**Product**
A sun lounger for garden and pool, with a back that folds up in steps.

**Who and why**
Households and small hotels want a lounger that stays outdoors all season, dries quickly and can be moved by one person.

**Volume and cost**
- 20,000 a year
- Shop price about €200; factory cost €70 or less
- Delivered ready to use, with nothing for the buyer to assemble

**Size and mass**
- At most 2,250 mm long and 720 mm wide with the back flat, over everything that sticks out
- Lying surface at least 1,750 x 500 mm
- Sitting height 380 to 480 mm, with nobody on it
- 12 kg or less

**Back**
- Lies flat, and locks in at least four raised positions
- Raised positions no more than 15 degrees apart, the steepest at least 60 degrees
- Raised by one person, with 30 N or less at the top edge
- A back that slips out of one position is caught at the next one down

**Strength**
- Users up to 110 kg
- Proof loads: 1,600 N anywhere on the seat, and 410 N square to the back, 100 mm below its top edge. Nothing breaks, lets go or stays bent.
- A 300 N sideways push at seat height, at either end, with a user lying on it

**Comfort and safety**
- No hard member felt through the surface by a 110 kg user
- Gaps along the sides of the moving back no wider than 7 mm

**Environment and service**
- Five seasons of sun, rain and pool water
- A worn lying surface can be replaced on the same frame

**Design reasoning**

**What the loads ask for**

The seat case is 1,600 N in one place. Shared by two side members over a 1,520 mm base, it bends each by 800 x 1,520 / 4 = 304 Nm. Close to one side, one member can take nearly all of it, up to 608 Nm.

The back case is 410 N, about 580 mm above the hinge: a moment of 238 Nm that the adjuster must hold at every angle.

The sideways push loads the joints between legs and cross members.

**Aluminium, welded**

The base has about 4.6 m of side rail and leg. In 22 x 50 mm aluminium tube with a 2.5 mm wall that weighs 4.1 kg. In steel with a 1.2 mm wall it weighs 5.9 kg, and rusts wherever the coat chips. I take 6063-T6, powder coated. Bolted corners would pack smaller, but the lounger must arrive ready to use, so the corners are welded.

Side rails and legs share one section, so their mitres match and one tube is stocked. As a simple beam the side rail sees 304 Nm / 3.8 cm³ = 80 MPa. A 1.5 mm wall would give 124 MPa. Plain metal bears about 170 MPa, but metal beside a weld only about 65, so even the heavier wall relies on the seat's own rail, welded along it, to take a share. At 608 Nm it sees 160 MPa, so it needs a stronger section.

**Where the legs stand**

Legs under the very head end would need 440 mm more rail on each side, about 0.8 kg, and more coating. I let the flat back overhang instead. The legs lean outward by 9 degrees, which brings the overhang past the feet down from 443 to 375 mm. Even so, about 175 N on the very end of the flat back would tip the empty lounger. So each head leg has a runner of the same tube, welded on at its foot and reaching 375 mm further, 6 mm clear of the floor, to under that end. The legs' glide closes it. The two add about 0.7 kg. With a 110 kg user sitting there, the welds at the top of each head leg see about 550 N x 461 mm = 254 Nm, or 67 MPa against 65, so the head legs need a stronger section too. The runner's own weld sees 550 N x 375 mm = 206 Nm, or 54 MPa.

A 20 x 40 mm stretcher joins each pair of legs near the floor. At worst, with the tops of the legs free to turn, a 300 N push puts 150 N x 430 mm = 65 Nm into its end, or 40 MPa.

**Holding the back**

Ratchet joints at the hinge are compact. With a 20 mm tooth radius, though, each would carry 119 Nm / 0.02 m = 5.9 kN on its teeth. A prop works at a lever of at least 182 mm, so the same load puts 1,310 N into the whole prop, or 655 N on each leg. That suits a bent tube and moulded teeth, which also cost less than hardened joints.

The prop is a U of 19 x 1.5 mm tube, pivoted on the back 241 mm from the hinge. Each leg carries a rack with five seats at 42 mm pitch, which drop over a fixed 25 mm catch tube. They hold the back at about 25, 35, 46, 58 and 70.5 degrees. Past the first tooth, the back lies flat on the same tube.

Each tooth's face is undercut by 12 degrees, so load draws the tube into the seat. The teeth step down from 66 to 42 mm above the leg's axis, so a back that slips meets a taller tooth next. The prop's weight engages it; no spring is needed. A nose on each rack holds the prop clear of the stretcher as the back goes flat, and a horn behind the last seat stops the back at about 72 degrees.

**Mesh that clears its spreaders**

Slats would add mass and hold water. Mesh fixed permanently to the tubes could not be replaced. So the sling has a sewn loop down each side, with a 4 mm rod in it, and slides endwise into a grooved rail. Rod and cloth measure 5 mm against a 3 mm neck.

One extrusion, 20 x 30 mm, serves both seat and back. At 3.8 m a lounger, 20,000 loungers use some 77 km a year, which easily carries one die but gives no reason for two.

Loaded mesh pulls the rails together. With 70 mm of sag, 1,600 N gives 800 x 286 / 70 = 3.3 kN a side. Straight spreaders at rail height would leave only about 6 mm below the mesh, so they are bowed down: 85 mm clear in the seat and 47 mm in the back. If three of the five seat spreaders share the pull, each sees 1.1 kN x 98 mm = 107 Nm at its crown, about 120 MPa in 25 x 2.5 mm tube.

**Joints that turn without grinding the coat**

The back and prop turn on nylon bushes over stainless M6 bolts. Each bush is longer than what it holds, so the nut clamps the bush and the joint stays free. The flanges set a 4 mm gap beside the back.

**Making the pieces**

- Frame tubes: sawn and drilled, then TIG welded in jigs. Cross tubes are narrower than the leg face, which leaves room for the bead. Closed tubes get 3 mm vents.
- Rails: extruded with a closed chamber for the bolts, then countersunk at the mouth where the sling enters.
- Spreaders: rolled to a bow and notched to the rail.
- Prop: bent soft, pressed flat at its ends, punched, aged and drilled.
- Racks: moulded in glass-filled nylon, cored from both sides. Their teeth are crowned, so one shape fits either leg. The rivets stand out from under the hooks, where a riveter can reach them.
- Glides, caps, bushes and nut covers: small mouldings with draft. Caps and glides are thin plugs with oversize ribs, so they tap in and prise out.
- Slings: cut, folded and sewn.

Bolts, washers, locknuts, blind rivets, and the prop's band and label are bought.

**Order of assembly**

1. Weld the base with its runners, seat rails and spreaders; weld the back frame.
2. Coat both frames and the prop.
3. Tap in the glides. Draw the slings and rods down the grooves and cap the rails.
4. Rivet the racks to the prop, and stick the band and label on its bar.
5. Push the bushes into the back rails and the prop's ends. Bolt the back to the base, then the prop to the back. Run the nuts down only snug, and push on the covers.
6. Try every position, and pack with the back flat.

**Check against the brief**

- Length and width: met, 2,031 x 650 mm over the hinge bolts' heads, against 2,250 x 720.
- Lying surface: met, about 1,950 mm long and 564 mm wide at its narrowest, with a 38 mm break at the hinge, against 1,750 x 500.
- Sitting height: met, 429 mm to the unloaded mesh, within 380 to 480.
- Mass: about 10.1 kg by estimate, before the changes still to be made; to be weighed.
- Positions: met, five and flat, at most 12.5 degrees between raised positions, the steepest 70.5 degrees, against four, 15 and 60.
- Raising force: about 10 N, from a 2 kg back with its weight near mid-length; to be tested.
- Catching a slipped back: to be tested. From the lowest position, the next one down is flat.
- 1,600 N on the seat: missed. Close to one side, the load puts up to 160 MPa into one side rail, against 65 beside its stitch welds, so it may stay bent or break. At the foot end, half the mesh's pull puts 1.65 kN x 98 mm = 162 Nm into the last spreader, about 180 MPa against 170, so it would stay bent. The side rails and the last spreader need a stronger section, worked out against the 12 kg.
- 410 N on the back: to be tested with the base held down, since this load would tip an empty lounger.
- Sideways push: to be tested; the stretcher's sum is 40 MPa against 65.
- Hard members: probably missed over the catch tube; the rest to be tested. Estimated seat sag is 52 to 68 mm for a 110 kg user, against 85 mm. The back has 47 mm over its spreaders, but only 30 mm over the catch tube when flat, and its sag is still to be measured. Going by the seat it will pass 30 mm, and perhaps 47 mm too, so the tube's middle must be bowed down, and the back's spreaders bowed deeper, as far as that sag asks.
- Side gaps: met, 4 mm, or 3.2 to 4.8 mm with play, against 7.
- Five seasons outdoors: to be tested.
- Replaceable surface: met; prise out the caps and draw the sling out.
- Ready to use: met; it is packed fully assembled.
- Quick drying, and moving by one person: not shown yet; the wet lounger must be timed, and carrying it tried.
- Cost: not costed; pieces, welding, coating and assembly must be priced against the €70 before release. The shared tube, the single rail die, the common rack and the simple prop serve it.

Known weak spots:

- About 170 N on the very end of the flat back rocks the empty lounger onto its runners, which lifts the foot end about 27 mm. Less than 6 mm under them would cut this, and must be tried on uneven paving.
- A 110 kg user sitting on that end puts 550 N x 461 mm = 254 Nm into each back rail over the catch tube. In its 1.0 cm³ that is about 250 MPa against 170, so the rail would stay bent or break. The back rails need a stronger section, of at least 1.5 cm³, worked out against the 12 kg.
- With the back raised, the runners stick out behind it near the floor, where someone can trip. Their black glides must become brightly coloured ones.
- Let go before the first click, the back drops flat. A damper at the hinge, set below the sagging mesh, must slow it, tested against the 30 N for raising.
- With the prop held up, the back can be pulled past its horn, to about 141 degrees, where the two slings meet and can pinch. A stop at the hinge, just past the horn's 72 degrees, must prevent that.
- Fingers can be pinched between racks and catch tube. A yellow vinyl band marks the grip at the middle of the prop's bar, about 220 mm from the racks, and a label beside it warns hands off them; if trials show that hands still stray there, the racks need a guard. At the hinge, the back's caps sweep 29 mm, so the seat rails start 57 mm from it, which puts their caps at 54 mm and leaves a finger 25 mm at every angle up to the horn. Rails 22 mm nearer would leave a 9 mm gap that narrows as the back rises.
- The prop bolts' heads pass the base with 0.7 mm nominal clearance, which side play can use up, so they may rub. They need flatter heads.
- Full M6 torque would dent the tubes, so the driver must be set to 0.5 N m over the locknut's own drag.

The model that follows leaves out the prop's band and label, which are only stuck on. It doesn't have the stronger side rails, head legs, back rails and last spreader, the bowed catch tube, the deeper back spreaders, the damper, the hinge stop, the bright glides or the flatter bolt heads yet. All of them must be made and tried before the lounger can be released.

design.py (build123d, millimetres) builds the pieces and their assembly, and ends with product, the parts list, where each made piece names the folder of its shop programs. Its other words: bodies: what moves as one, the first standing still; joins: how the copies of a body hold; joints: a tree, each at 0 in the pose drawn; after: joints that move first; holds_by: the pair that keeps a setting, or hand, or load; stops: copies that meet at the end of a range; order: each copy with the way it comes from, and how far; show: about six seconds of the product at work; set: formed after fitting; prop: only held or worked on; seat: steadied by a rider; carries: the load of its use; yearly: how many are made in a year; spec: the ratings, loads, sizes and flows of such a product.

FILE: design.py
"""Sun lounger: welded aluminium frames, mesh slings, and a back that a toothed prop holds at five angles."""
from math import acos, asin, atan2, cos, degrees, hypot, pi, radians, sin, tan

from build123d import *


# Base. y = 0 is the top corner of its head end.
WIDTH, HEIGHT, BASE_L = 640, 430, 1520
SIDES = (-1, 1)
TUBE_W, TUBE_H, CORNER = 22, 50, 3
WALL, HEAVY_WALL = 1.5, 2.5  # the heavy one for side rails, legs, runners, spreaders and catch tube, which bear the sitter
RAKE = 9  # the legs lean outward
MITRE = (90 - RAKE) / 2
SIDE_X, CLEAR_W = (WIDTH - TUBE_W) / 2, WIDTH - 2 * TUBE_W
STRETCHER_W, STRETCHER_H, STRETCHER_AT = 20, 40, 331  # places on a leg are measured down from the top corner
CATCH_D, CATCH_AT = 25, 41
VENT_D, VENT_X, DRAIN_D = 3, 230, 8  # vents and drains in the tubes and glides
SOLE_T = 3  # the legs are sawn level with the floor, and stand on the glides' whole soles
LEG_L = round((HEIGHT - SOLE_T) / cos(radians(RAKE)), 1)
RUNNER_L, RUNNER_TOP = 380, 56  # from the head legs' feet to under the end of the flat back, 6 clear of the floor
LEG_FOOT = Plane.XY.rotated((-RAKE, 0, 0))  # the leg's sawn end, as the glide sees it

# Seat and back frames. Places on them are measured from the hinge, heights from the rail's middle.
HINGE_Y, HINGE_Z = 240, 409
RAIL_W, RAIL_H, RAIL_R = 20, 30, 9
RAIL_WALL, POCKET_WALL, POCKET_D, NECK, LIP_R, MOUTH_D = 2, 1.4, 7, 3, 0.5, 9  # chamber and sling groove
POCKET_Z = RAIL_H / 2 - POCKET_WALL - POCKET_D / 2
FLOOR, ROOF = RAIL_WALL - RAIL_H / 2, POCKET_Z - POCKET_D / 2 - POCKET_WALL  # of the chamber
BOLT_Z = -4  # bolts cross the middle of the chamber, which keeps the prop's tips clear of the mesh
GAP = 4  # beside the back and beside the prop: too narrow for a finger
SEAT_X = (CLEAR_W - RAIL_W) / 2  # the seat rails are welded to the side rails
BACK_X = SEAT_X - GAP
BACK_ENDS, BACK_SPREADERS, PIVOT_AT = (-20, 680), (74, 603), 241
SEAT_ENDS, SEAT_SPREADERS = (57, 1274), [320 + 230 * i for i in range(5)]  # the seat's caps leave room for a finger beside the back's
BACK_SPREADER_D, SEAT_SPREADER_D = 22, CATCH_D  # the seat's are larger, which spares their welds
COPE = 11  # each end runs this far into its rail, and is notched to the rail's section in one stroke
# A bow is its rail's place, its slope, its radius, and how far below the rail's middle it starts.
BACK_BOW = (BACK_X, 15, 870, 0)
SEAT_BOW = (SEAT_X, 26, 500, 3)  # deep enough that the loaded mesh stays clear
CAP_T = 3

# Caps and glides are thin hollow plugs, tapped in and prised out. Their walls spring in behind oversize ribs
CAP_PLUG, GLIDE_PLUG, PLUG_WALL, RIB_W, RIB_H, GRIP = 14, 22, 1.4, 1.2, 0.2, 0.8

# Slings. Each long edge goes down the groove, round its spline, back over the inner lip, and is sewn to the panel.
CLOTH_T, PLY, SIDE_HEM, END_HEM = 0.5, 0.6, 22, 16
# The seams set the tension. Each side hem is sewn with its edge on a pair of nicks, so that the sling comes out SEWN_IN narrower than
# its grooves: 4 of that pulls the splines up to the necks, and 6 stretches the mesh 1%. Cloth is drawn unstretched, short of the nicks
SEWN_IN, NICK = 10, 3
BACK_CLOTH, SEAT_CLOTH = (-17, 677), SEAT_ENDS
SPLINE_D, SPLINE_PLAY = 4, 0.2
LOOP_R, FOLD_R = (SPLINE_D + CLOTH_T) / 2, 1.5 * CLOTH_T  # of the cloth's middle
LIP = Vector(-NECK / 2 - LIP_R, RAIL_H / 2 - LIP_R)
SPLINE_X, CLOTH_Z = LIP.X + FOLD_R + LOOP_R, LIP.Y + FOLD_R + PLY
# Each fold's angle and radius, and the straight after it. The loop is drawn with square turns
LOOP_FOLDS = [(-90, FOLD_R + PLY, LIP.Y - POCKET_Z - LOOP_R - FOLD_R), (90, FOLD_R, LOOP_R - FOLD_R - PLY),
              (-270, LOOP_R, LIP.Y - POCKET_Z), (90, FOLD_R, SIDE_HEM)]
END_FOLDS = [(-180, FOLD_R, END_HEM)]
HEM_NOTCH = SIDE_HEM + 1  # the end hems stop at the side hems, so that the corners don't pile up

# Prop. Places on it are measured from its pivot.
PROP_D, PROP_L, PROP_R, SPLAY = 19, 326, 50, 9
KINK_AT = 48  # the legs turn parallel here, so that the flats lie square to the bolts
EYE, FLAT_L, TIP_R = 11, 30, 12
FLAT_X = BACK_X - RAIL_W / 2 - GAP - WALL
BAR_X = FLAT_X - (PROP_L - KINK_AT) * tan(radians(SPLAY))
FLAT_W = pi * (PROP_D - WALL) / 2 + WALL
SHOULDER = FLAT_L - EYE
ROUND_AT = SHOULDER + 1.2 * PROP_D
# On each leg of the prop: x along it from the kink, y toward the catch tube.
PROP_LEGS = [Pos(s * FLAT_X, KINK_AT) * Rot(0, 0, 90 + s * SPLAY) * Rot(-90, 0, 0) for s in SIDES]

# Rack. Places on it are measured along the prop's leg from the kink, heights from the leg's axis.
TOOTH_TOPS = (66, 60, 54, 48, 42)  # each tooth is taller than the next, so that it catches a back that slips off that one
TEETH, PITCH, FIRST_SEAT, TOOTH_SET = len(TOOTH_TOPS), 42, 73, 3
RACK_W, RACK_FOOT, RACK_PAD, RACK_FLOOR, RIM, WEB = 15, 7, 13, 17.5, 2.5, 3
SEAT_R, SEAT_PLAY, TOOTH_R, HOOK = 12.75, 3, 2, 78  # the play lets the back be eased off the hook
SEAT_H, SEAT_SLACK = RACK_FLOOR + SEAT_R, SEAT_R - CATCH_D / 2 / cos(radians(SPLAY))
SEATS = [FIRST_SEAT + i * PITCH for i in range(TEETH)]
NOSE_AT, NOSE_H, NOSE_TIP = -24, 22, 4  # a rib before the first tooth holds the prop out from the stretcher as the back goes flat
STOP_TOP, STOP_PLAY, STOP_LEAN, STOP_W, STOP_FOOT, STOP_T = 60, 6, 10, 10, 11, 4.4  # a horn behind the last seat stops the back going further forward
RACK_ENDS = (-8, SEATS[-1] + 21)
RACK_SOLE, RELIEF_L, RELIEF_RAMP = PROP_D / 2 + 0.2, 22, 20  # the saddle stops short of both ends, clear of the prop's bends
RIVET_D, RIVET_HOLE, RACK_HOLE, HEAD_ROOM = 4.8, 5.1, 5.2, 12  # a rivet in each seat holds its tooth down; its hole has room for the coat
# Each rivet stands out from under its tooth's hook, and the next ramp starts beyond the riveter's nose, so that it is set square
RIVET_SET, RIVET_PITCH, TOOL_ROOM = 4.5, 41.5, 20.5
RIVETS = [FIRST_SEAT + RIVET_SET + i * RIVET_PITCH for i in range(TEETH)]

# M6 pivots. A locknut is run down snug, 0.5 N m over its own drag, on a nylon bush, which is longer than the piece that turns on it
BOLT_D, BOLT_HOLE, NUT_AF, NUT_H, WASHER_D, WASHER_T = 6, 6.6, 10, 7, 18, 1.6
BUSH_D, BUSH_BORE, BUSH_HOLE, FLANGE_D, END_PLAY = 9.1, 6.2, 9.5, 14, 0.8  # that play on each side of the turning piece
HINGE_BUSH_L, PIVOT_BUSH_L = GAP + RAIL_W + END_PLAY, GAP + 2 * WALL + END_PLAY
BACK_HOLES = ((0, BUSH_HOLE), (PIVOT_AT, BOLT_HOLE))
HINGE_BOLT_L, PIVOT_BOLT_L = 60, 40  # the pivot bolts' heads stand proud of the back rails
COVER_L, COVER_HEX, COVER_WALL, COVER_PLAY, COVER_GRIP = 13.5, 5.5, 1.1, 0.15, 0.4
DRAFT = 1
UPRIGHT = (Align.CENTER, Align.CENTER, Align.MIN)


def cross_hole(y, z, d):
    """A cutter along x."""
    return Pos(0, y, z) * Rot(0, 90, 0) * Cylinder(d / 2, 2 * TUBE_W, mode=Mode.PRIVATE)


def box_section(w, h, wall):
    with BuildSketch() as section:
        RectangleRounded(w, h, CORNER)
        RectangleRounded(w - 2 * wall, h - 2 * wall, CORNER - wall, mode=Mode.SUBTRACT)
    return section.sketch


def round_section(d, wall):
    with BuildSketch() as section:
        Circle(d / 2)
        Circle(d / 2 - wall, mode=Mode.SUBTRACT)
    return section.sketch


def frame_tube(length, far_mitre, near_mitre=MITRE):
    """Base tube along y, its outer face on z = 0, mitred at y = 0."""
    with BuildPart() as tube:
        with BuildSketch(Plane.XZ):
            with Locations((0, -TUBE_H / 2)):
                add(box_section(TUBE_W, TUBE_H, HEAVY_WALL))
        extrude(amount=-length)
        split(bisect_by=Plane((0, 0, 0), z_dir=(0, 1, tan(radians(near_mitre)))))
        split(bisect_by=Plane((0, length, 0), z_dir=(0, -1, tan(radians(far_mitre)))))
    return tube.part


def make_side_rail():
    with BuildPart() as rail:
        add(frame_tube(BASE_L, MITRE))
        add(cross_hole(HINGE_Y, HINGE_Z - HEIGHT, BOLT_HOLE), mode=Mode.SUBTRACT)
    return rail.part


def make_leg():
    return frame_tube(LEG_L, RAKE)


def make_runner():
    """Cut to the leg's lean at one end, and like a leg's foot at the other, for the same glide."""
    with BuildPart() as runner:
        add(frame_tube(RUNNER_L, RAKE, RAKE))
        with Locations((0, RUNNER_L - TUBE_H, -TUBE_H)):  # a drain in the underside
            Cylinder(VENT_D / 2, TUBE_W, mode=Mode.SUBTRACT)
    return runner.part


def cross_tube(section, height):
    with BuildPart() as tube:
        with BuildSketch(Plane.YZ):
            add(section)
        extrude(amount=CLEAR_W / 2, both=True)
        with Locations((VENT_X, 0, -height / 2)):
            Cylinder(VENT_D / 2, height, mode=Mode.SUBTRACT)
    return tube.part


def make_stretcher():
    return cross_tube(box_section(STRETCHER_W, STRETCHER_H, WALL), STRETCHER_H)


def make_catch_tube():
    return cross_tube(round_section(CATCH_D, HEAVY_WALL), CATCH_D)


def plug(w, h, r, length, ribs_y, root=0):
    """Hollow spigot from z = root down, for a bore of w x h."""
    with BuildPart() as ribs:
        with BuildSketch(Plane.XY.offset(root)):
            Rectangle(RIB_W, h + GRIP)
            with Locations(*[(0, y) for y in ribs_y]):
                Rectangle(w + GRIP, RIB_W)
        extrude(amount=-length - root, taper=DRAFT / 2)
        chamfer(ribs.edges().group_by(Axis.Z)[0].filter_by(lambda e: e.length < 2 * RIB_W), GRIP)
    with BuildPart() as spigot:
        with BuildSketch(Plane.XY.offset(root)):
            RectangleRounded(w - 2 * RIB_H, h - 2 * RIB_H, r)
        extrude(amount=-length - root, taper=DRAFT / 2)
        add(ribs.part)
        with BuildSketch(Plane.XY.offset(root)):
            RectangleRounded(w - 2 * (RIB_H + PLUG_WALL), h - 2 * (RIB_H + PLUG_WALL), r - PLUG_WALL)
        extrude(amount=-length - root, taper=-DRAFT / 2, mode=Mode.SUBTRACT)
    return spigot.part


def make_glide():
    """The plug lies along the leg, and the sole level with the floor."""
    root = TUBE_H / 2 * tan(radians(RAKE))
    with BuildPart() as glide:
        with BuildSketch(Plane.XY.offset(-root)):
            RectangleRounded(TUBE_W, TUBE_H, CORNER)
        extrude(amount=2 * (root + SOLE_T), taper=DRAFT)
        split(bisect_by=LEG_FOOT)
        add(plug(TUBE_W - 2 * HEAVY_WALL, TUBE_H - 2 * HEAVY_WALL, CORNER, GLIDE_PLUG, (-TUBE_H / 4, TUBE_H / 4), root))
        split(bisect_by=LEG_FOOT.offset(SOLE_T), keep=Keep.BOTTOM)
        Hole(DRAIN_D / 2)
    return glide.part


def rail_section():
    """A closed chamber for the bolts, and a pocket with a narrow neck for the sling."""
    with BuildSketch() as chamber:
        RectangleRounded(RAIL_W - 2 * RAIL_WALL, RAIL_H - 2 * RAIL_WALL, RAIL_R - RAIL_WALL)
        with Locations((0, POCKET_Z)):
            Circle(POCKET_D / 2 + POCKET_WALL, mode=Mode.SUBTRACT)
        fillet(chamber.vertices().filter_by(lambda v: v.Y > POCKET_Z + 1 and abs(v.X) < POCKET_D), 1)
    with BuildSketch() as section:
        RectangleRounded(RAIL_W, RAIL_H, RAIL_R)
        add(chamber.sketch, mode=Mode.SUBTRACT)
        with Locations((0, POCKET_Z)):
            Circle(POCKET_D / 2, mode=Mode.SUBTRACT)
            Rectangle(NECK, RAIL_H, align=(Align.CENTER, Align.MIN), mode=Mode.SUBTRACT)
        fillet(section.vertices().filter_by(lambda v: abs(abs(v.X) - NECK / 2) < 0.01), LIP_R)
    return section.sketch


def sling_rail(ends, holes=()):
    with BuildPart() as rail:
        with BuildSketch(Plane.XZ.offset(-ends[0])):
            add(rail_section())
        extrude(amount=ends[0] - ends[1])
        with Locations(Location((0, ends[1], POCKET_Z), (90, 0, 0))):  # the sling is fed in at this countersunk mouth
            Cone(MOUTH_D / 2, 0, MOUTH_D / 2, align=UPRIGHT, mode=Mode.SUBTRACT)
        for y, d in holes:
            add(cross_hole(y, BOLT_Z, d), mode=Mode.SUBTRACT)
    return rail.part


def make_back_rail():
    return sling_rail(BACK_ENDS, BACK_HOLES)


def make_seat_rail():
    return sling_rail(SEAT_ENDS)


def make_rail_cap():
    with BuildPart() as cap:
        with BuildSketch():
            RectangleRounded(RAIL_W, RAIL_H, RAIL_R)
        extrude(amount=CAP_T)
        fillet(cap.edges().group_by(Axis.Z)[-1], CAP_T - 1)
        with Locations((0, (FLOOR + ROOF) / 2)):
            add(plug(RAIL_W - 2 * RAIL_WALL, ROOF - FLOOR, RAIL_R - RAIL_WALL, CAP_PLUG, (0,)))
        extrude(cap.faces().filter_by(Plane.XY).group_by(Axis.Z)[1].sort_by(SortBy.AREA)[0], amount=CAP_T / 2, dir=(0, 0, 1), mode=Mode.SUBTRACT)
    return cap.part


def bow(rail_x, slope, radius, drop):
    """A spreader's apex, its crown, and its right end, which runs into the rail and is coped."""
    face = Vector(rail_x - RAIL_W / 2, -drop)
    apex = Vector(0, face.Y - face.X * tan(radians(slope)))
    return apex, apex + (0, radius / cos(radians(slope)) - radius), face + Vector(COPE, 0).rotate(Axis.Z, slope)


def spreader(d, rail_x, slope, radius, drop):
    """Bowed toward -y, away from the mesh."""
    apex, crown, end = bow(rail_x, slope, radius, drop)
    with BuildPart() as tube:
        with BuildLine() as path:
            FilletPolyline((-end.X, end.Y), apex, end, radius=radius)
        with BuildSketch(Plane(path.line @ 0, x_dir=(0, 0, 1), z_dir=path.line % 0)):
            add(round_section(d, HEAVY_WALL))
        sweep()
        with BuildSketch():
            with GridLocations(2 * rail_x, 0, 2, 1):
                RectangleRounded(RAIL_W, RAIL_H, RAIL_R)
        extrude(amount=d, both=True, mode=Mode.SUBTRACT)
        with Locations(crown + (0, 0, d / 2)):
            Cylinder(VENT_D / 2, d, mode=Mode.SUBTRACT)
    return tube.part


def make_back_spreader():
    return spreader(BACK_SPREADER_D, *BACK_BOW)


def make_seat_spreader():
    return spreader(SEAT_SPREADER_D, *SEAT_BOW)


def folded(half, folds):
    """Section of a cloth whose two edges are folded alike."""
    with BuildSketch() as section:
        with BuildLine():
            run = Line((0, CLOTH_Z), (half, CLOTH_Z))
            for angle, radius, length in folds:
                fold = JernArc(run @ 1, run % 1, radius, angle)
                run = Line(fold @ 1, fold @ 1 + (fold % 1) * length)
        trace(line_width=CLOTH_T)
        mirror(about=Plane.YZ)
    return section.sketch


def sling(rail_x, ends):
    edge, half = rail_x + LIP.X, (ends[1] - ends[0]) / 2
    with BuildPart() as cloth:
        with BuildSketch(Plane.XZ):
            add(folded(edge, LOOP_FOLDS))
        extrude(amount=half, both=True)
        with BuildSketch(Plane.YZ):
            add(folded(half, END_FOLDS))
        extrude(amount=edge - HEM_NOTCH, both=True)
        with BuildSketch(Plane.XY.offset(CLOTH_Z - 2 * FOLD_R)):
            with GridLocations(2 * (edge - SIDE_HEM - SEWN_IN), 2 * (half - END_HEM), 2, 2):
                RegularPolygon(NICK, 4)
        extrude(amount=CLOTH_T, both=True, mode=Mode.SUBTRACT)
    return cloth.part


def make_back_sling():
    return sling(BACK_X, BACK_CLOTH)


def make_seat_sling():
    return sling(SEAT_X, SEAT_CLOTH)


def spline(ends):
    with BuildPart() as rod:
        with BuildSketch(Plane.XZ.offset(-ends[0] - SPLINE_PLAY)):
            Circle(SPLINE_D / 2)
        extrude(amount=ends[0] - ends[1] + 2 * SPLINE_PLAY)
    return rod.part


def make_back_spline():
    return spline(BACK_ENDS)


def make_seat_spline():
    return spline(SEAT_ENDS)


def make_prop():
    with BuildPart() as prop:
        with BuildSketch(Plane.YZ.offset(FLAT_X)):
            with Locations((SHOULDER - FLAT_L / 2, 0)):
                tip = Rectangle(FLAT_L, FLAT_W)
            fillet(tip.vertices().group_by(Axis.X)[0], TIP_R)
            Circle(BUSH_HOLE / 2, mode=Mode.SUBTRACT)
        extrude(amount=WALL, both=True)
        for inset, mode in ((0, Mode.ADD), (WALL, Mode.SUBTRACT)):  # the tube closes toward the flat
            with BuildSketch(Plane.XZ.offset(-SHOULDER)):
                with Locations((FLAT_X, 0)):
                    SlotOverall(FLAT_W - 2 * inset, max(2 * (WALL - inset), 0.1), rotation=90)
            with BuildSketch(Plane.XZ.offset(-ROUND_AT)):
                with Locations((FLAT_X, 0)):
                    Circle(PROP_D / 2 - inset)
            loft(mode=mode)
        with BuildLine():
            FilletPolyline((FLAT_X, ROUND_AT), (FLAT_X, KINK_AT), (BAR_X, PROP_L), (0, PROP_L), radius=PROP_R)
        with BuildSketch(Plane.XZ.offset(-ROUND_AT)):
            with Locations((FLAT_X, 0)):
                add(round_section(PROP_D, WALL))
        sweep()
        with Locations(*[PROP_LEGS[1] * Location((u, PROP_D / 2, 0), (90, 0, 0)) for u in RIVETS]):
            Cylinder(RIVET_HOLE / 2, PROP_D / 2, mode=Mode.SUBTRACT)
        mirror(about=Plane.YZ)
        with Locations(Location((0, PROP_L + PROP_D / 2, 0), (90, 0, 0))):
            Cylinder(VENT_D / 2, PROP_D, mode=Mode.SUBTRACT)
    return prop.part


def ramp_angle(top):
    """The slope from one seat up to the tip of the next tooth."""
    rise, reach = top - TOOTH_R - SEAT_H, SEAT_R + TOOTH_R
    run = PITCH - SEAT_PLAY + rise / tan(radians(HOOK)) - reach / sin(radians(HOOK))
    return degrees(atan2(rise, run) + asin(reach / hypot(rise, run)))


def tooth_outline(top, rivet, inset):
    """What two notches leave between them: a ramp, a round tip and a hooked face. Its seat is at x = 0, its rivet at x = rivet."""
    hook, ramp = Vector(1, 0).rotate(Axis.Z, HOOK), Vector(1, 0).rotate(Axis.Z, ramp_angle(top))
    r, foot = SEAT_R + inset, RACK_PAD - 2 + 0.6 * inset
    near, far = rivet - RIVET_PITCH + TOOL_ROOM / 2 + inset, rivet - HEAD_ROOM / 2 - inset
    a, b = hook.rotate(Axis.Z, 90) * r, ramp.rotate(Axis.Z, -90) * r
    with BuildSketch() as tooth:
        Polygon((near, foot), (far, foot), (far, SEAT_H), (SEAT_R, 3 * SEAT_H), (near, 3 * SEAT_H), align=None)
        with Locations((SEAT_PLAY - PITCH, SEAT_H), (0, SEAT_H)):
            Circle(r, mode=Mode.SUBTRACT)
            Polygon(a, b, b + ramp * 2 * PITCH, a + hook * 2 * PITCH, align=None, mode=Mode.SUBTRACT)
        fillet(tooth.vertices().sort_by(Axis.Y)[-1], TOOTH_R / 2 if inset else TOOTH_R)
    return tooth.sketch


def stop_outline():
    """The horn that closes the last seat, which is at x = 0."""
    seat, foot, near = Vector(STOP_PLAY, SEAT_H), RACK_PAD - 2, RIVETS[-1] - SEATS[-1] + HEAD_ROOM / 2
    root = seat + Vector(SEAT_R, 0).rotate(Axis.Z, STOP_LEAN)
    tip = root + Vector(-tan(radians(STOP_LEAN)), 1) * (STOP_TOP - root.Y)
    with BuildSketch() as horn:
        Polygon((near, foot), (near + STOP_FOOT, foot), (root.X + STOP_W, SEAT_H), tip + (STOP_W / 2, 0), tip, root, (near, SEAT_H), align=None)
        fillet(horn.vertices().sort_by(Axis.X)[-1], SEAT_R)
        with Locations(seat):
            Circle(SEAT_R, mode=Mode.SUBTRACT)
        fillet(horn.vertices().group_by(Axis.Y)[-1], TOOTH_R)
    return horn.sketch

def make_rack():
    """A saddle on the prop, with a nose, teeth that are cored out from both sides, and an end stop."""
    start, end = RACK_ENDS
    root = RIVETS[0] - RIVET_PITCH + TOOL_ROOM / 2 + RIM / 2
    with BuildPart() as rack:
        with BuildSketch():
            Polygon((start, RACK_FOOT), (end, RACK_FOOT), (end, RACK_PAD), (start, RACK_PAD), align=None)
        extrude(amount=RACK_W / 2, taper=DRAFT)
        with BuildSketch():
            with Locations((start, RACK_SOLE), (end, RACK_SOLE)):
                Trapezoid(2 * RELIEF_L, RACK_SOLE - RACK_FOOT, RELIEF_RAMP, align=(Align.CENTER, Align.MAX))
        extrude(amount=RACK_W, mode=Mode.SUBTRACT)
        with BuildSketch():
            Polygon((NOSE_AT, FLAT_W / 2), (start + 1, RACK_PAD - 1), (root, RACK_PAD - 1), (root, NOSE_H), (NOSE_AT + 2 * NOSE_TIP, NOSE_H),
                    (NOSE_AT, FLAT_W / 2 + NOSE_TIP), align=None)
        extrude(amount=WEB / 2, taper=DRAFT)
        for u, rivet, top in zip(SEATS, RIVETS, TOOTH_TOPS):
            extrude(Pos(u) * tooth_outline(top, rivet - u, 0), amount=RACK_W / 2, taper=SPLAY)  # crowned, to bear along the catch tube on either leg
            extrude(Pos(u, 0, RACK_W / 2) * tooth_outline(top, rivet - u, RIM), amount=(WEB - RACK_W) / 2, taper=DRAFT, mode=Mode.SUBTRACT)
        extrude(Pos(SEATS[-1]) * stop_outline(), amount=STOP_T / 2, taper=DRAFT)
        mirror(about=Plane.XY)
        with BuildSketch(Plane.YZ):
            Circle(PROP_D / 2)
        extrude(amount=end, mode=Mode.SUBTRACT)
        with BuildSketch(Plane.XZ):
            with Locations(*[(u, 0) for u in RIVETS]):
                Circle(RACK_HOLE / 2)
        extrude(amount=-RACK_PAD, mode=Mode.SUBTRACT)
    return rack.part


def bush(length):
    """The flange keeps coated faces apart. The spigot is pushed into the turning piece before that is fitted."""
    flange, taper = GAP - END_PLAY, length * tan(radians(DRAFT / 2))
    with BuildPart() as part:
        Cone(FLANGE_D / 2, FLANGE_D / 2 - flange * tan(radians(DRAFT)), flange, align=UPRIGHT)
        Cone(BUSH_D / 2, BUSH_D / 2 - taper, length, align=UPRIGHT)
        Cone(BUSH_BORE / 2 + taper, BUSH_BORE / 2, length, align=UPRIGHT, mode=Mode.SUBTRACT)
    return part.part


def make_hinge_bush():
    return bush(HINGE_BUSH_L)


def make_pivot_bush():
    return bush(PIVOT_BUSH_L)

def make_nut_cover():
    """A thin acorn whose hexagon springs out over the nut, and grips each flat with a rib."""
    inside = NUT_AF / 2 + COVER_PLAY
    with BuildPart() as cover:
        for wall, mode in ((COVER_WALL, Mode.ADD), (0, Mode.SUBTRACT)):
            with BuildSketch():
                RegularPolygon(inside + wall, 6, major_radius=False)
            extrude(amount=COVER_HEX + wall, taper=DRAFT / 2, mode=mode)
            with BuildPart(mode=mode) as dome:
                Cone(NUT_AF / 2 + wall, NUT_AF / 2 + wall - COVER_PLAY, COVER_L - COVER_WALL + wall, align=UPRIGHT)
                fillet(dome.edges().sort_by(Axis.Z)[-1], 3 + wall)
        with PolarLocations((NUT_AF - COVER_GRIP + RIB_W) / 2, 6, start_angle=30):
            with Locations((0, 0, RIB_W)):
                Cylinder(RIB_W / 2, COVER_HEX - RIB_W, align=UPRIGHT)
                Sphere(RIB_W / 2)
    return cover.part


def bolt(length):
    with BuildPart() as part:
        Cylinder(10.5 / 2, 3.3, align=UPRIGHT)
        fillet(part.edges().sort_by(Axis.Z)[-1], 2.3)
        with BuildSketch(part.faces().sort_by(Axis.Z)[-1]):
            RegularPolygon(2, 6, major_radius=False)
        extrude(amount=-2, mode=Mode.SUBTRACT)
        with BuildSketch():
            Circle(BOLT_D / 2)
        extrude(amount=-length)
    return part.part


def make_hinge_bolt():
    return bolt(HINGE_BOLT_L)


def make_pivot_bolt():
    return bolt(PIVOT_BOLT_L)


def make_rivet():
    """A blind rivet as set, its tail swollen inside the prop."""
    grip = RACK_PAD - PROP_D / 2 + WALL
    with BuildPart() as rivet:
        Cone(9.5 / 2, RIVET_D / 2, 1.5, align=UPRIGHT)
        with BuildSketch():
            Circle(RIVET_D / 2)
        extrude(amount=-grip - 3)
        with Locations((0, 0, -grip - 1.7)):
            Torus(RIVET_D / 2 - 0.3, 1.2)
        Hole(1.4)
    return rivet.part


def make_washer():
    with BuildPart() as washer:
        Cylinder(WASHER_D / 2, WASHER_T, align=UPRIGHT)
        Hole(3.2)
    return washer.part


def make_locknut():
    with BuildPart() as nut:
        with BuildSketch():
            RegularPolygon(NUT_AF / 2, 6, major_radius=False)
        extrude(amount=5.2)
        with Locations((0, 0, 5.2)):
            Cone(4.7, 4, NUT_H - 5.2, align=UPRIGHT)
        Hole(BOLT_D / 2)
    return nut.part


# The triangle of hinge, prop pivot and catch tube
LEG_ENDS = [Pos(0, 0, HEIGHT) * Rot(0, 0, 180) * Rot(RAKE - 90, 0, 0), Pos(0, BASE_L, HEIGHT) * Rot(RAKE - 90, 0, 0)]
CATCH = (LEG_ENDS[0] * Pos(0, CATCH_AT, -TUBE_H / 2)).position
REACH, DIP = hypot(HINGE_Y - CATCH.Y, HINGE_Z - CATCH.Z), degrees(atan2(HINGE_Z - CATCH.Z, HINGE_Y - CATCH.Y))
FLAT_ANGLE = degrees(asin(((RAIL_H + CATCH_D) / 2 + BOLT_Z) / REACH)) - DIP  # the back lies on the catch tube


def setting(u, up=0):
    """The back's angle from the horizontal, and the prop's from the back, with the catch tube at u on the racks."""
    along, off = KINK_AT + u * cos(radians(SPLAY)) - SEAT_SLACK, SEAT_H + up
    strut = hypot(along, off)
    at_hinge = degrees(acos((PIVOT_AT**2 + REACH**2 - strut**2) / (2 * PIVOT_AT * REACH)))
    at_pivot = degrees(acos((PIVOT_AT**2 + strut**2 - REACH**2) / (2 * PIVOT_AT * strut)))
    return at_hinge - DIP, at_pivot + degrees(atan2(off, along))


BACK_ANGLE, PROP_ANGLE = setting(SEATS[TOOTH_SET])
HINGE = Pos(0, HINGE_Y, HINGE_Z)
SEAT = HINGE * Pos(0, 0, -BOLT_Z)
BACK = HINGE * Rot(0, 0, 180) * Rot(BACK_ANGLE, 0, 0) * Pos(0, 0, -BOLT_Z)
PROP = BACK * Pos(0, PIVOT_AT, BOLT_Z) * Rot(PROP_ANGLE - 180, 0, 0)
FRAMES = {"Seat": (SEAT, SEAT_X, SEAT_ENDS), "Back": (BACK, BACK_X, BACK_ENDS)}
RUNNER = Pos(0, (RUNNER_TOP - HEIGHT) * tan(radians(RAKE)), RUNNER_TOP) * Rot(0, 0, 180)  # on the head leg's outer face

# Each bolt's place, left and right in turn: on the outer face, with z inward.
HINGE_PLACES = [HINGE * Pos(s * WIDTH / 2) * Rot(0, -90 * s, 0) for s in SIDES]
PIVOT_PLACES = [BACK * Pos(-s * (BACK_X + RAIL_W / 2), PIVOT_AT, BOLT_Z) * Rot(0, 90 * s, 0) for s in SIDES]
# Washers, locknuts and covers are numbered in this order.
BUSH_ENDS = [place * Pos(0, 0, z) for places, z in ((PIVOT_PLACES, RAIL_W + PIVOT_BUSH_L), (HINGE_PLACES, TUBE_W + HINGE_BUSH_L)) for place in places]

if __name__ == "__main__":
    side_rail, leg, stretcher, glide, runner = make_side_rail(), make_leg(), make_stretcher(), make_glide(), make_runner()
    seat_rail, seat_spreader, seat_spline = make_seat_rail(), make_seat_spreader(), make_seat_spline()
    back_rail, back_spreader, back_spline = make_back_rail(), make_back_spreader(), make_back_spline()
    cap, rack, rivet = make_rail_cap(), make_rack(), make_rivet()
    hinge_bush, pivot_bush, hinge_bolt, pivot_bolt = make_hinge_bush(), make_pivot_bush(), make_hinge_bolt(), make_pivot_bolt()
    washer, locknut, cover = make_washer(), make_locknut(), make_nut_cover()
    assembly = Compound(children=[
        *[Pos(s * SIDE_X, 0, HEIGHT) * side_rail for s in SIDES],  # Side rail
        *[Pos(s * SIDE_X) * end * leg for end in LEG_ENDS for s in SIDES],  # Leg
        *[Pos(s * SIDE_X) * end * Pos(0, LEG_L - TUBE_H / 2 * tan(radians(RAKE)), -TUBE_H / 2) * Rot(-90, 0, 0) * glide for end in LEG_ENDS for s in SIDES],  # Glide
        *[Pos(s * SIDE_X) * RUNNER * Pos(0, RUNNER_L - TUBE_H / 2 * tan(radians(RAKE)), -TUBE_H / 2) * Rot(-90, 0, 0) * glide for s in SIDES],  # Glide
        *[Pos(s * SIDE_X) * RUNNER * runner for s in SIDES],  # Runner
        *[end * Pos(0, STRETCHER_AT, -TUBE_H / 2) * Rot(90, 0, 0) * stretcher for end in LEG_ENDS],  # Stretcher
        Pos(CATCH) * make_catch_tube(),  # Catch tube-1
        *[SEAT * Pos(s * SEAT_X) * seat_rail for s in SIDES],  # Seat rail
        *[BACK * Pos(s * BACK_X) * back_rail for s in SIDES],  # Back rail
        *[SEAT * Pos(0, y) * Rot(90, 0, 0) * seat_spreader for y in SEAT_SPREADERS],  # Seat spreader
        *[BACK * Pos(0, y) * Rot(90, 0, 0) * back_spreader for y in BACK_SPREADERS],  # Back spreader
        *[frame * Pos(s * x, y) * Rot(0, 0, turn) * Rot(90, 0, 0) * cap for frame, x, ends in FRAMES.values() for y, turn in zip(ends, (0, 180)) for s in SIDES],  # Rail cap
        SEAT * Pos(0, sum(SEAT_CLOTH) / 2) * make_seat_sling(),  # Seat sling-1
        BACK * Pos(0, sum(BACK_CLOTH) / 2) * make_back_sling(),  # Back sling-1
        *[SEAT * Pos(s * (SEAT_X + SPLINE_X), 0, POCKET_Z) * seat_spline for s in SIDES],  # Seat spline
        *[BACK * Pos(s * (BACK_X + SPLINE_X), 0, POCKET_Z) * back_spline for s in SIDES],  # Back spline
        PROP * make_prop(),  # Prop-1
        *[PROP * place * rack for place in PROP_LEGS],  # Rack
        *[PROP * place * Pos(u, RACK_PAD) * Rot(-90, 0, 0) * rivet for place in PROP_LEGS for u in RIVETS],  # Rivet
        *[place * Pos(0, 0, RAIL_W) * pivot_bush for place in PIVOT_PLACES],  # Pivot bush
        *[place * Pos(0, 0, TUBE_W) * hinge_bush for place in HINGE_PLACES],  # Hinge bush
        *[place * Rot(180, 0, 0) * pivot_bolt for place in PIVOT_PLACES],  # Pivot bolt
        *[place * Pos(0, 0, -WASHER_T) * Rot(180, 0, 0) * hinge_bolt for place in HINGE_PLACES],  # Hinge bolt
        *[place * washer for place in BUSH_ENDS],  # Washer
        *[place * Pos(0, 0, -WASHER_T) * washer for place in HINGE_PLACES],  # Washer
        *[place * Pos(0, 0, WASHER_T) * locknut for place in BUSH_ENDS],  # Locknut
        *[place * Pos(0, 0, WASHER_T) * cover for place in BUSH_ENDS],  # Nut cover
    ])


def copies(name, *numbers):
    return [f"{name}-{n}" for n in numbers]


def made(names, material, finish, **flags):
    return {name: {"folder": name.lower().replace(" ", "_"), "material": material, "finish": finish, **flags} for name in names}


def put(name, numbers, side, travel):
    return {"put": copies(name, *numbers), "from": side, "travel": travel}


def way(frame, x, y, z):
    """A direction of one of the frames."""
    return (frame * Pos(x, y, z)).position - frame.position


def hang_sling(name, caps):
    """Push the splines into the loops, winch the sling down the soaped grooves, and cap the rails."""
    along = way(FRAMES[name][0], 0, 1, 0)
    return [{"group": f"{name} cloth", "steps": [{"put": copies(f"{name} sling", 1)}, put(f"{name} spline", [1, 2], along, 1300)]},
            {"put": [f"@{name} cloth"], "from": along, "travel": 1300},
            put("Rail cap", caps[:2], -along, 25), put("Rail cap", caps[2:], along, 25)]


def bolt_up(name, stacks):
    """Bolts from outside; washers, locknuts and covers from inside."""
    return [step for n, s in enumerate(SIDES) for step in (
        put(f"{name} bolt", [n + 1], (s, 0, 0), 70), *[put(piece, [stacks[n]], (-s, 0, 0), 20) for piece in ("Washer", "Locknut", "Nut cover")])]


def move(angles, seconds):
    return {"move": {"recline": angles[0] - BACK_ANGLE, "swing": angles[1] - PROP_ANGLE}, "seconds": seconds}


def click(n):
    """The catch tube's way up a tooth's ramp, past its tip, and down into its seat."""
    up = TOOTH_TOPS[n] + SEAT_R + 1 - SEAT_H
    return [setting(SEATS[n] - PITCH + up / tan(radians(ramp_angle(TOOTH_TOPS[n]))), up),
            setting(SEATS[n] + SEAT_PLAY + up / tan(radians(HOOK)), up), setting(SEATS[n])]


RIGHT, LEFT = (1, 0, 0), (-1, 0, 0)
LIFT = 53  # to lower the back, the prop is swung out by hand; with the back flat it lies about so on the catch tube
TIPPED = 140.8  # only with the prop held up, clear of its end stops, can the back be pulled on until it meets the seat
FOLDED, RAISED = 29.2, 161.4  # swung right down or right up, the prop meets the back's frame
product = {
    "name": "Sun lounger",
    "yearly": 20000,
    "pieces": {
        **made(["Side rail", "Leg", "Runner", "Stretcher", "Catch tube", "Seat rail", "Back rail", "Seat spreader", "Back spreader", "Prop"], "aluminium 6063-T6", "#34363b paint"),
        **made(["Seat sling", "Back sling"], "fabric", "#cbcbc9 fabric"),  # coated polyester mesh
        **made(["Seat spline", "Back spline"], "PVC", "#cbcbc9 plastic"),
        **made(["Rail cap"], "PP", "#34363b plastic", flexible=True),
        **made(["Glide", "Nut cover"], "HDPE", "black plastic", flexible=True),
        **made(["Rack"], "PA6-GF30", "black plastic"),
        **made(["Hinge bush", "Pivot bush"], "PA6", "black plastic"),
        "Rivet": {"bought": f"all-aluminium blind rivet ISO 15981 {RIVET_D} x 10", "material": "aluminium 5052-H32", "finish": "aluminium", "set": True},
        **{name: {"bought": size, "material": "stainless steel 304", "finish": "stainless steel"} for name, size in {
            "Hinge bolt": f"ISO7380 M6x{HINGE_BOLT_L}", "Pivot bolt": f"ISO7380 M6x{PIVOT_BOLT_L}",
            "Washer": "large washer ISO 7093 M6", "Locknut": "ISO7040 M6"}.items()}},
    "bodies": {
        "base": ["Side rail-1"],
        "back": ["Back sling-1", *copies("Rail cap", 5, 6, 7, 8), *[f"{name}-{n}" for n in (1, 2) for name in (
            "Back rail", "Back spline", "Back spreader", "Pivot bush", "Pivot bolt", "Washer", "Locknut", "Nut cover")]],
        "prop": ["Prop-1", *copies("Rack", 1, 2), *copies("Rivet", *range(1, 2 * TEETH + 1))]},
    "joins": [  # all welds are TIG, made before the powder coat
        *[[f"Leg-{n + 1}", f"{other}-{k + 1}", "weld"] for n in range(4) for other, k in (("Side rail", n % 2), ("Stretcher", n // 2))],
        *[["Catch tube-1", f"Leg-{n}", "weld"] for n in (1, 2)],
        *[[f"Runner-{n}", f"Leg-{n}", "weld"] for n in (1, 2)],
        *[[f"Seat rail-{n}", f"Side rail-{n}", "weld"] for n in (1, 2)],  # stitched above and below, 25 in every 115
        *[[f"{name} spreader-{n}", f"{name} rail-{k}", "weld"] for name, count in (("Seat", 5), ("Back", 2)) for n in range(1, count + 1) for k in (1, 2)],
        *[[f"{name} sling-1", f"{name} spline-{n}", "sew"] for name in FRAMES for n in (1, 2)],  # bar-tacked through at both ends
        *[[f"Glide-{n}", f"Leg-{n}", "press"] for n in range(1, 5)],
        *[[f"Glide-{n + 4}", f"Runner-{n}", "press"] for n in (1, 2)],
        *[[f"Rail cap-{n + 1}", f"{'Seat' if n < 4 else 'Back'} rail-{n % 2 + 1}", "press"] for n in range(8)],
        *[[f"Nut cover-{n}", f"Locknut-{n}", "press"] for n in range(1, 5)],
        *[[f"Rivet-{n + 1}", other, "stake"] for n in range(2 * TEETH) for other in (f"Rack-{n // TEETH + 1}", "Prop-1")]],  # the mandrel swells the tail
    # A gravity ratchet: the racks hold the back at their five seats, and between seats it sinks to the next one.
    # The prop leans on the catch tube at every angle of the back, and passes outside the stretcher.
    "joints": [
        {"name": "recline", "type": "hinge", "on": "base", "moves": "back", "at": HINGE.position, "axis": LEFT,
         "range": [FLAT_ANGLE - BACK_ANGLE, TIPPED - BACK_ANGLE], "after": {"swing": LIFT}, "holds_by": ["Rack-1", "Catch tube-1"]},
        {"name": "swing", "type": "hinge", "on": "back", "moves": "prop", "at": PROP.position, "axis": LEFT,
         "range": [FOLDED - PROP_ANGLE, RAISED - PROP_ANGLE], "after": {"recline": 45}, "holds_by": "hand"}],
    "stops": [{"joint": "recline", "at": FLAT_ANGLE - BACK_ANGLE, "between": ["Back rail-1", "Catch tube-1"]},
              {"joint": "recline", "at": TIPPED - BACK_ANGLE, "between": ["Back sling-1", "Seat sling-1"]},
              {"joint": "swing", "at": FOLDED - PROP_ANGLE, "between": ["Rack-1", "Back rail-1"]},
              {"joint": "swing", "at": RAISED - PROP_ANGLE, "between": ["Prop-1", "Back rail-1"]}],
    "order": [
        {"put": ["Side rail-1"]}, put("Leg", [1, 3], (0, 0, -1), 60), put("Seat rail", [1], RIGHT, 30),
        {"put": ["Catch tube-1", *copies("Stretcher", 1, 2), *copies("Seat spreader", *range(1, 6))], "from": RIGHT, "travel": 30},
        {"group": "Right side", "steps": [{"put": ["Side rail-2"]}, put("Leg", [2, 4], (0, 0, -1), 60), put("Seat rail", [2], LEFT, 30)]},
        {"put": ["@Right side"], "from": RIGHT, "travel": 30},
        put("Runner", [1, 2], (0, -1, 0), 30),
        put("Glide", [1, 2], way(LEG_ENDS[0], 0, 1, 0), 35), put("Glide", [3, 4], way(LEG_ENDS[1], 0, 1, 0), 35),
        put("Glide", [5, 6], (0, -1, 0), 35),
        *hang_sling("Seat", [1, 2, 3, 4]),
        {"group": "Back", "steps": [{"put": ["Back rail-1"]}, put("Back spreader", [1, 2], LEFT, 30), put("Back rail", [2], LEFT, 30),
                                    *hang_sling("Back", [5, 6, 7, 8]), put("Hinge bush", [1], LEFT, 30), put("Hinge bush", [2], RIGHT, 30)]},
        {"group": "Strut", "steps": [{"put": ["Prop-1"]}, put("Rack", [1, 2], way(PROP, 0, 0, -1), 20),
                                     put("Rivet", range(1, 2 * TEETH + 1), way(PROP, 0, 0, -1), 60),
                                     put("Pivot bush", [1], LEFT, 20), put("Pivot bush", [2], RIGHT, 20)]},
        {"put": ["@Back"], "from": (0, 0, 1), "travel": 100},
        put("Washer", [5], LEFT, 20), put("Washer", [6], RIGHT, 20), *bolt_up("Hinge", [3, 4]),
        {"put": ["@Strut"], "from": way(PROP * Rot(-(HOOK + ramp_angle(TOOTH_TOPS[-1])) / 2, 0, 0), 0, -1, 0), "travel": 120}, *bolt_up("Pivot", [1, 2])],
    "show": [move(click(TOOTH_SET)[1], 0.5), move((BACK_ANGLE, PROP_ANGLE + LIFT), 0.6), move((FLAT_ANGLE, PROP_ANGLE + LIFT), 1.5),
             move(click(0)[0], 0.8), *[move(angles, 0.25) for n in range(TOOTH_SET + 1) for angles in click(n)][1:]],
    "carries": [{"on": ["Seat sling-1"], "newtons": 1600},  # proof loads for a user of 110 kg
                {"on": ["Back sling-1"], "newtons": 410, "way": way(BACK, 0, 0, -1)}],
    "seat": "Seat sling-1",
    "spec": {"size": [WIDTH, None, None]},  # over the frame; the hinge bolts' heads stand 5 proud
}
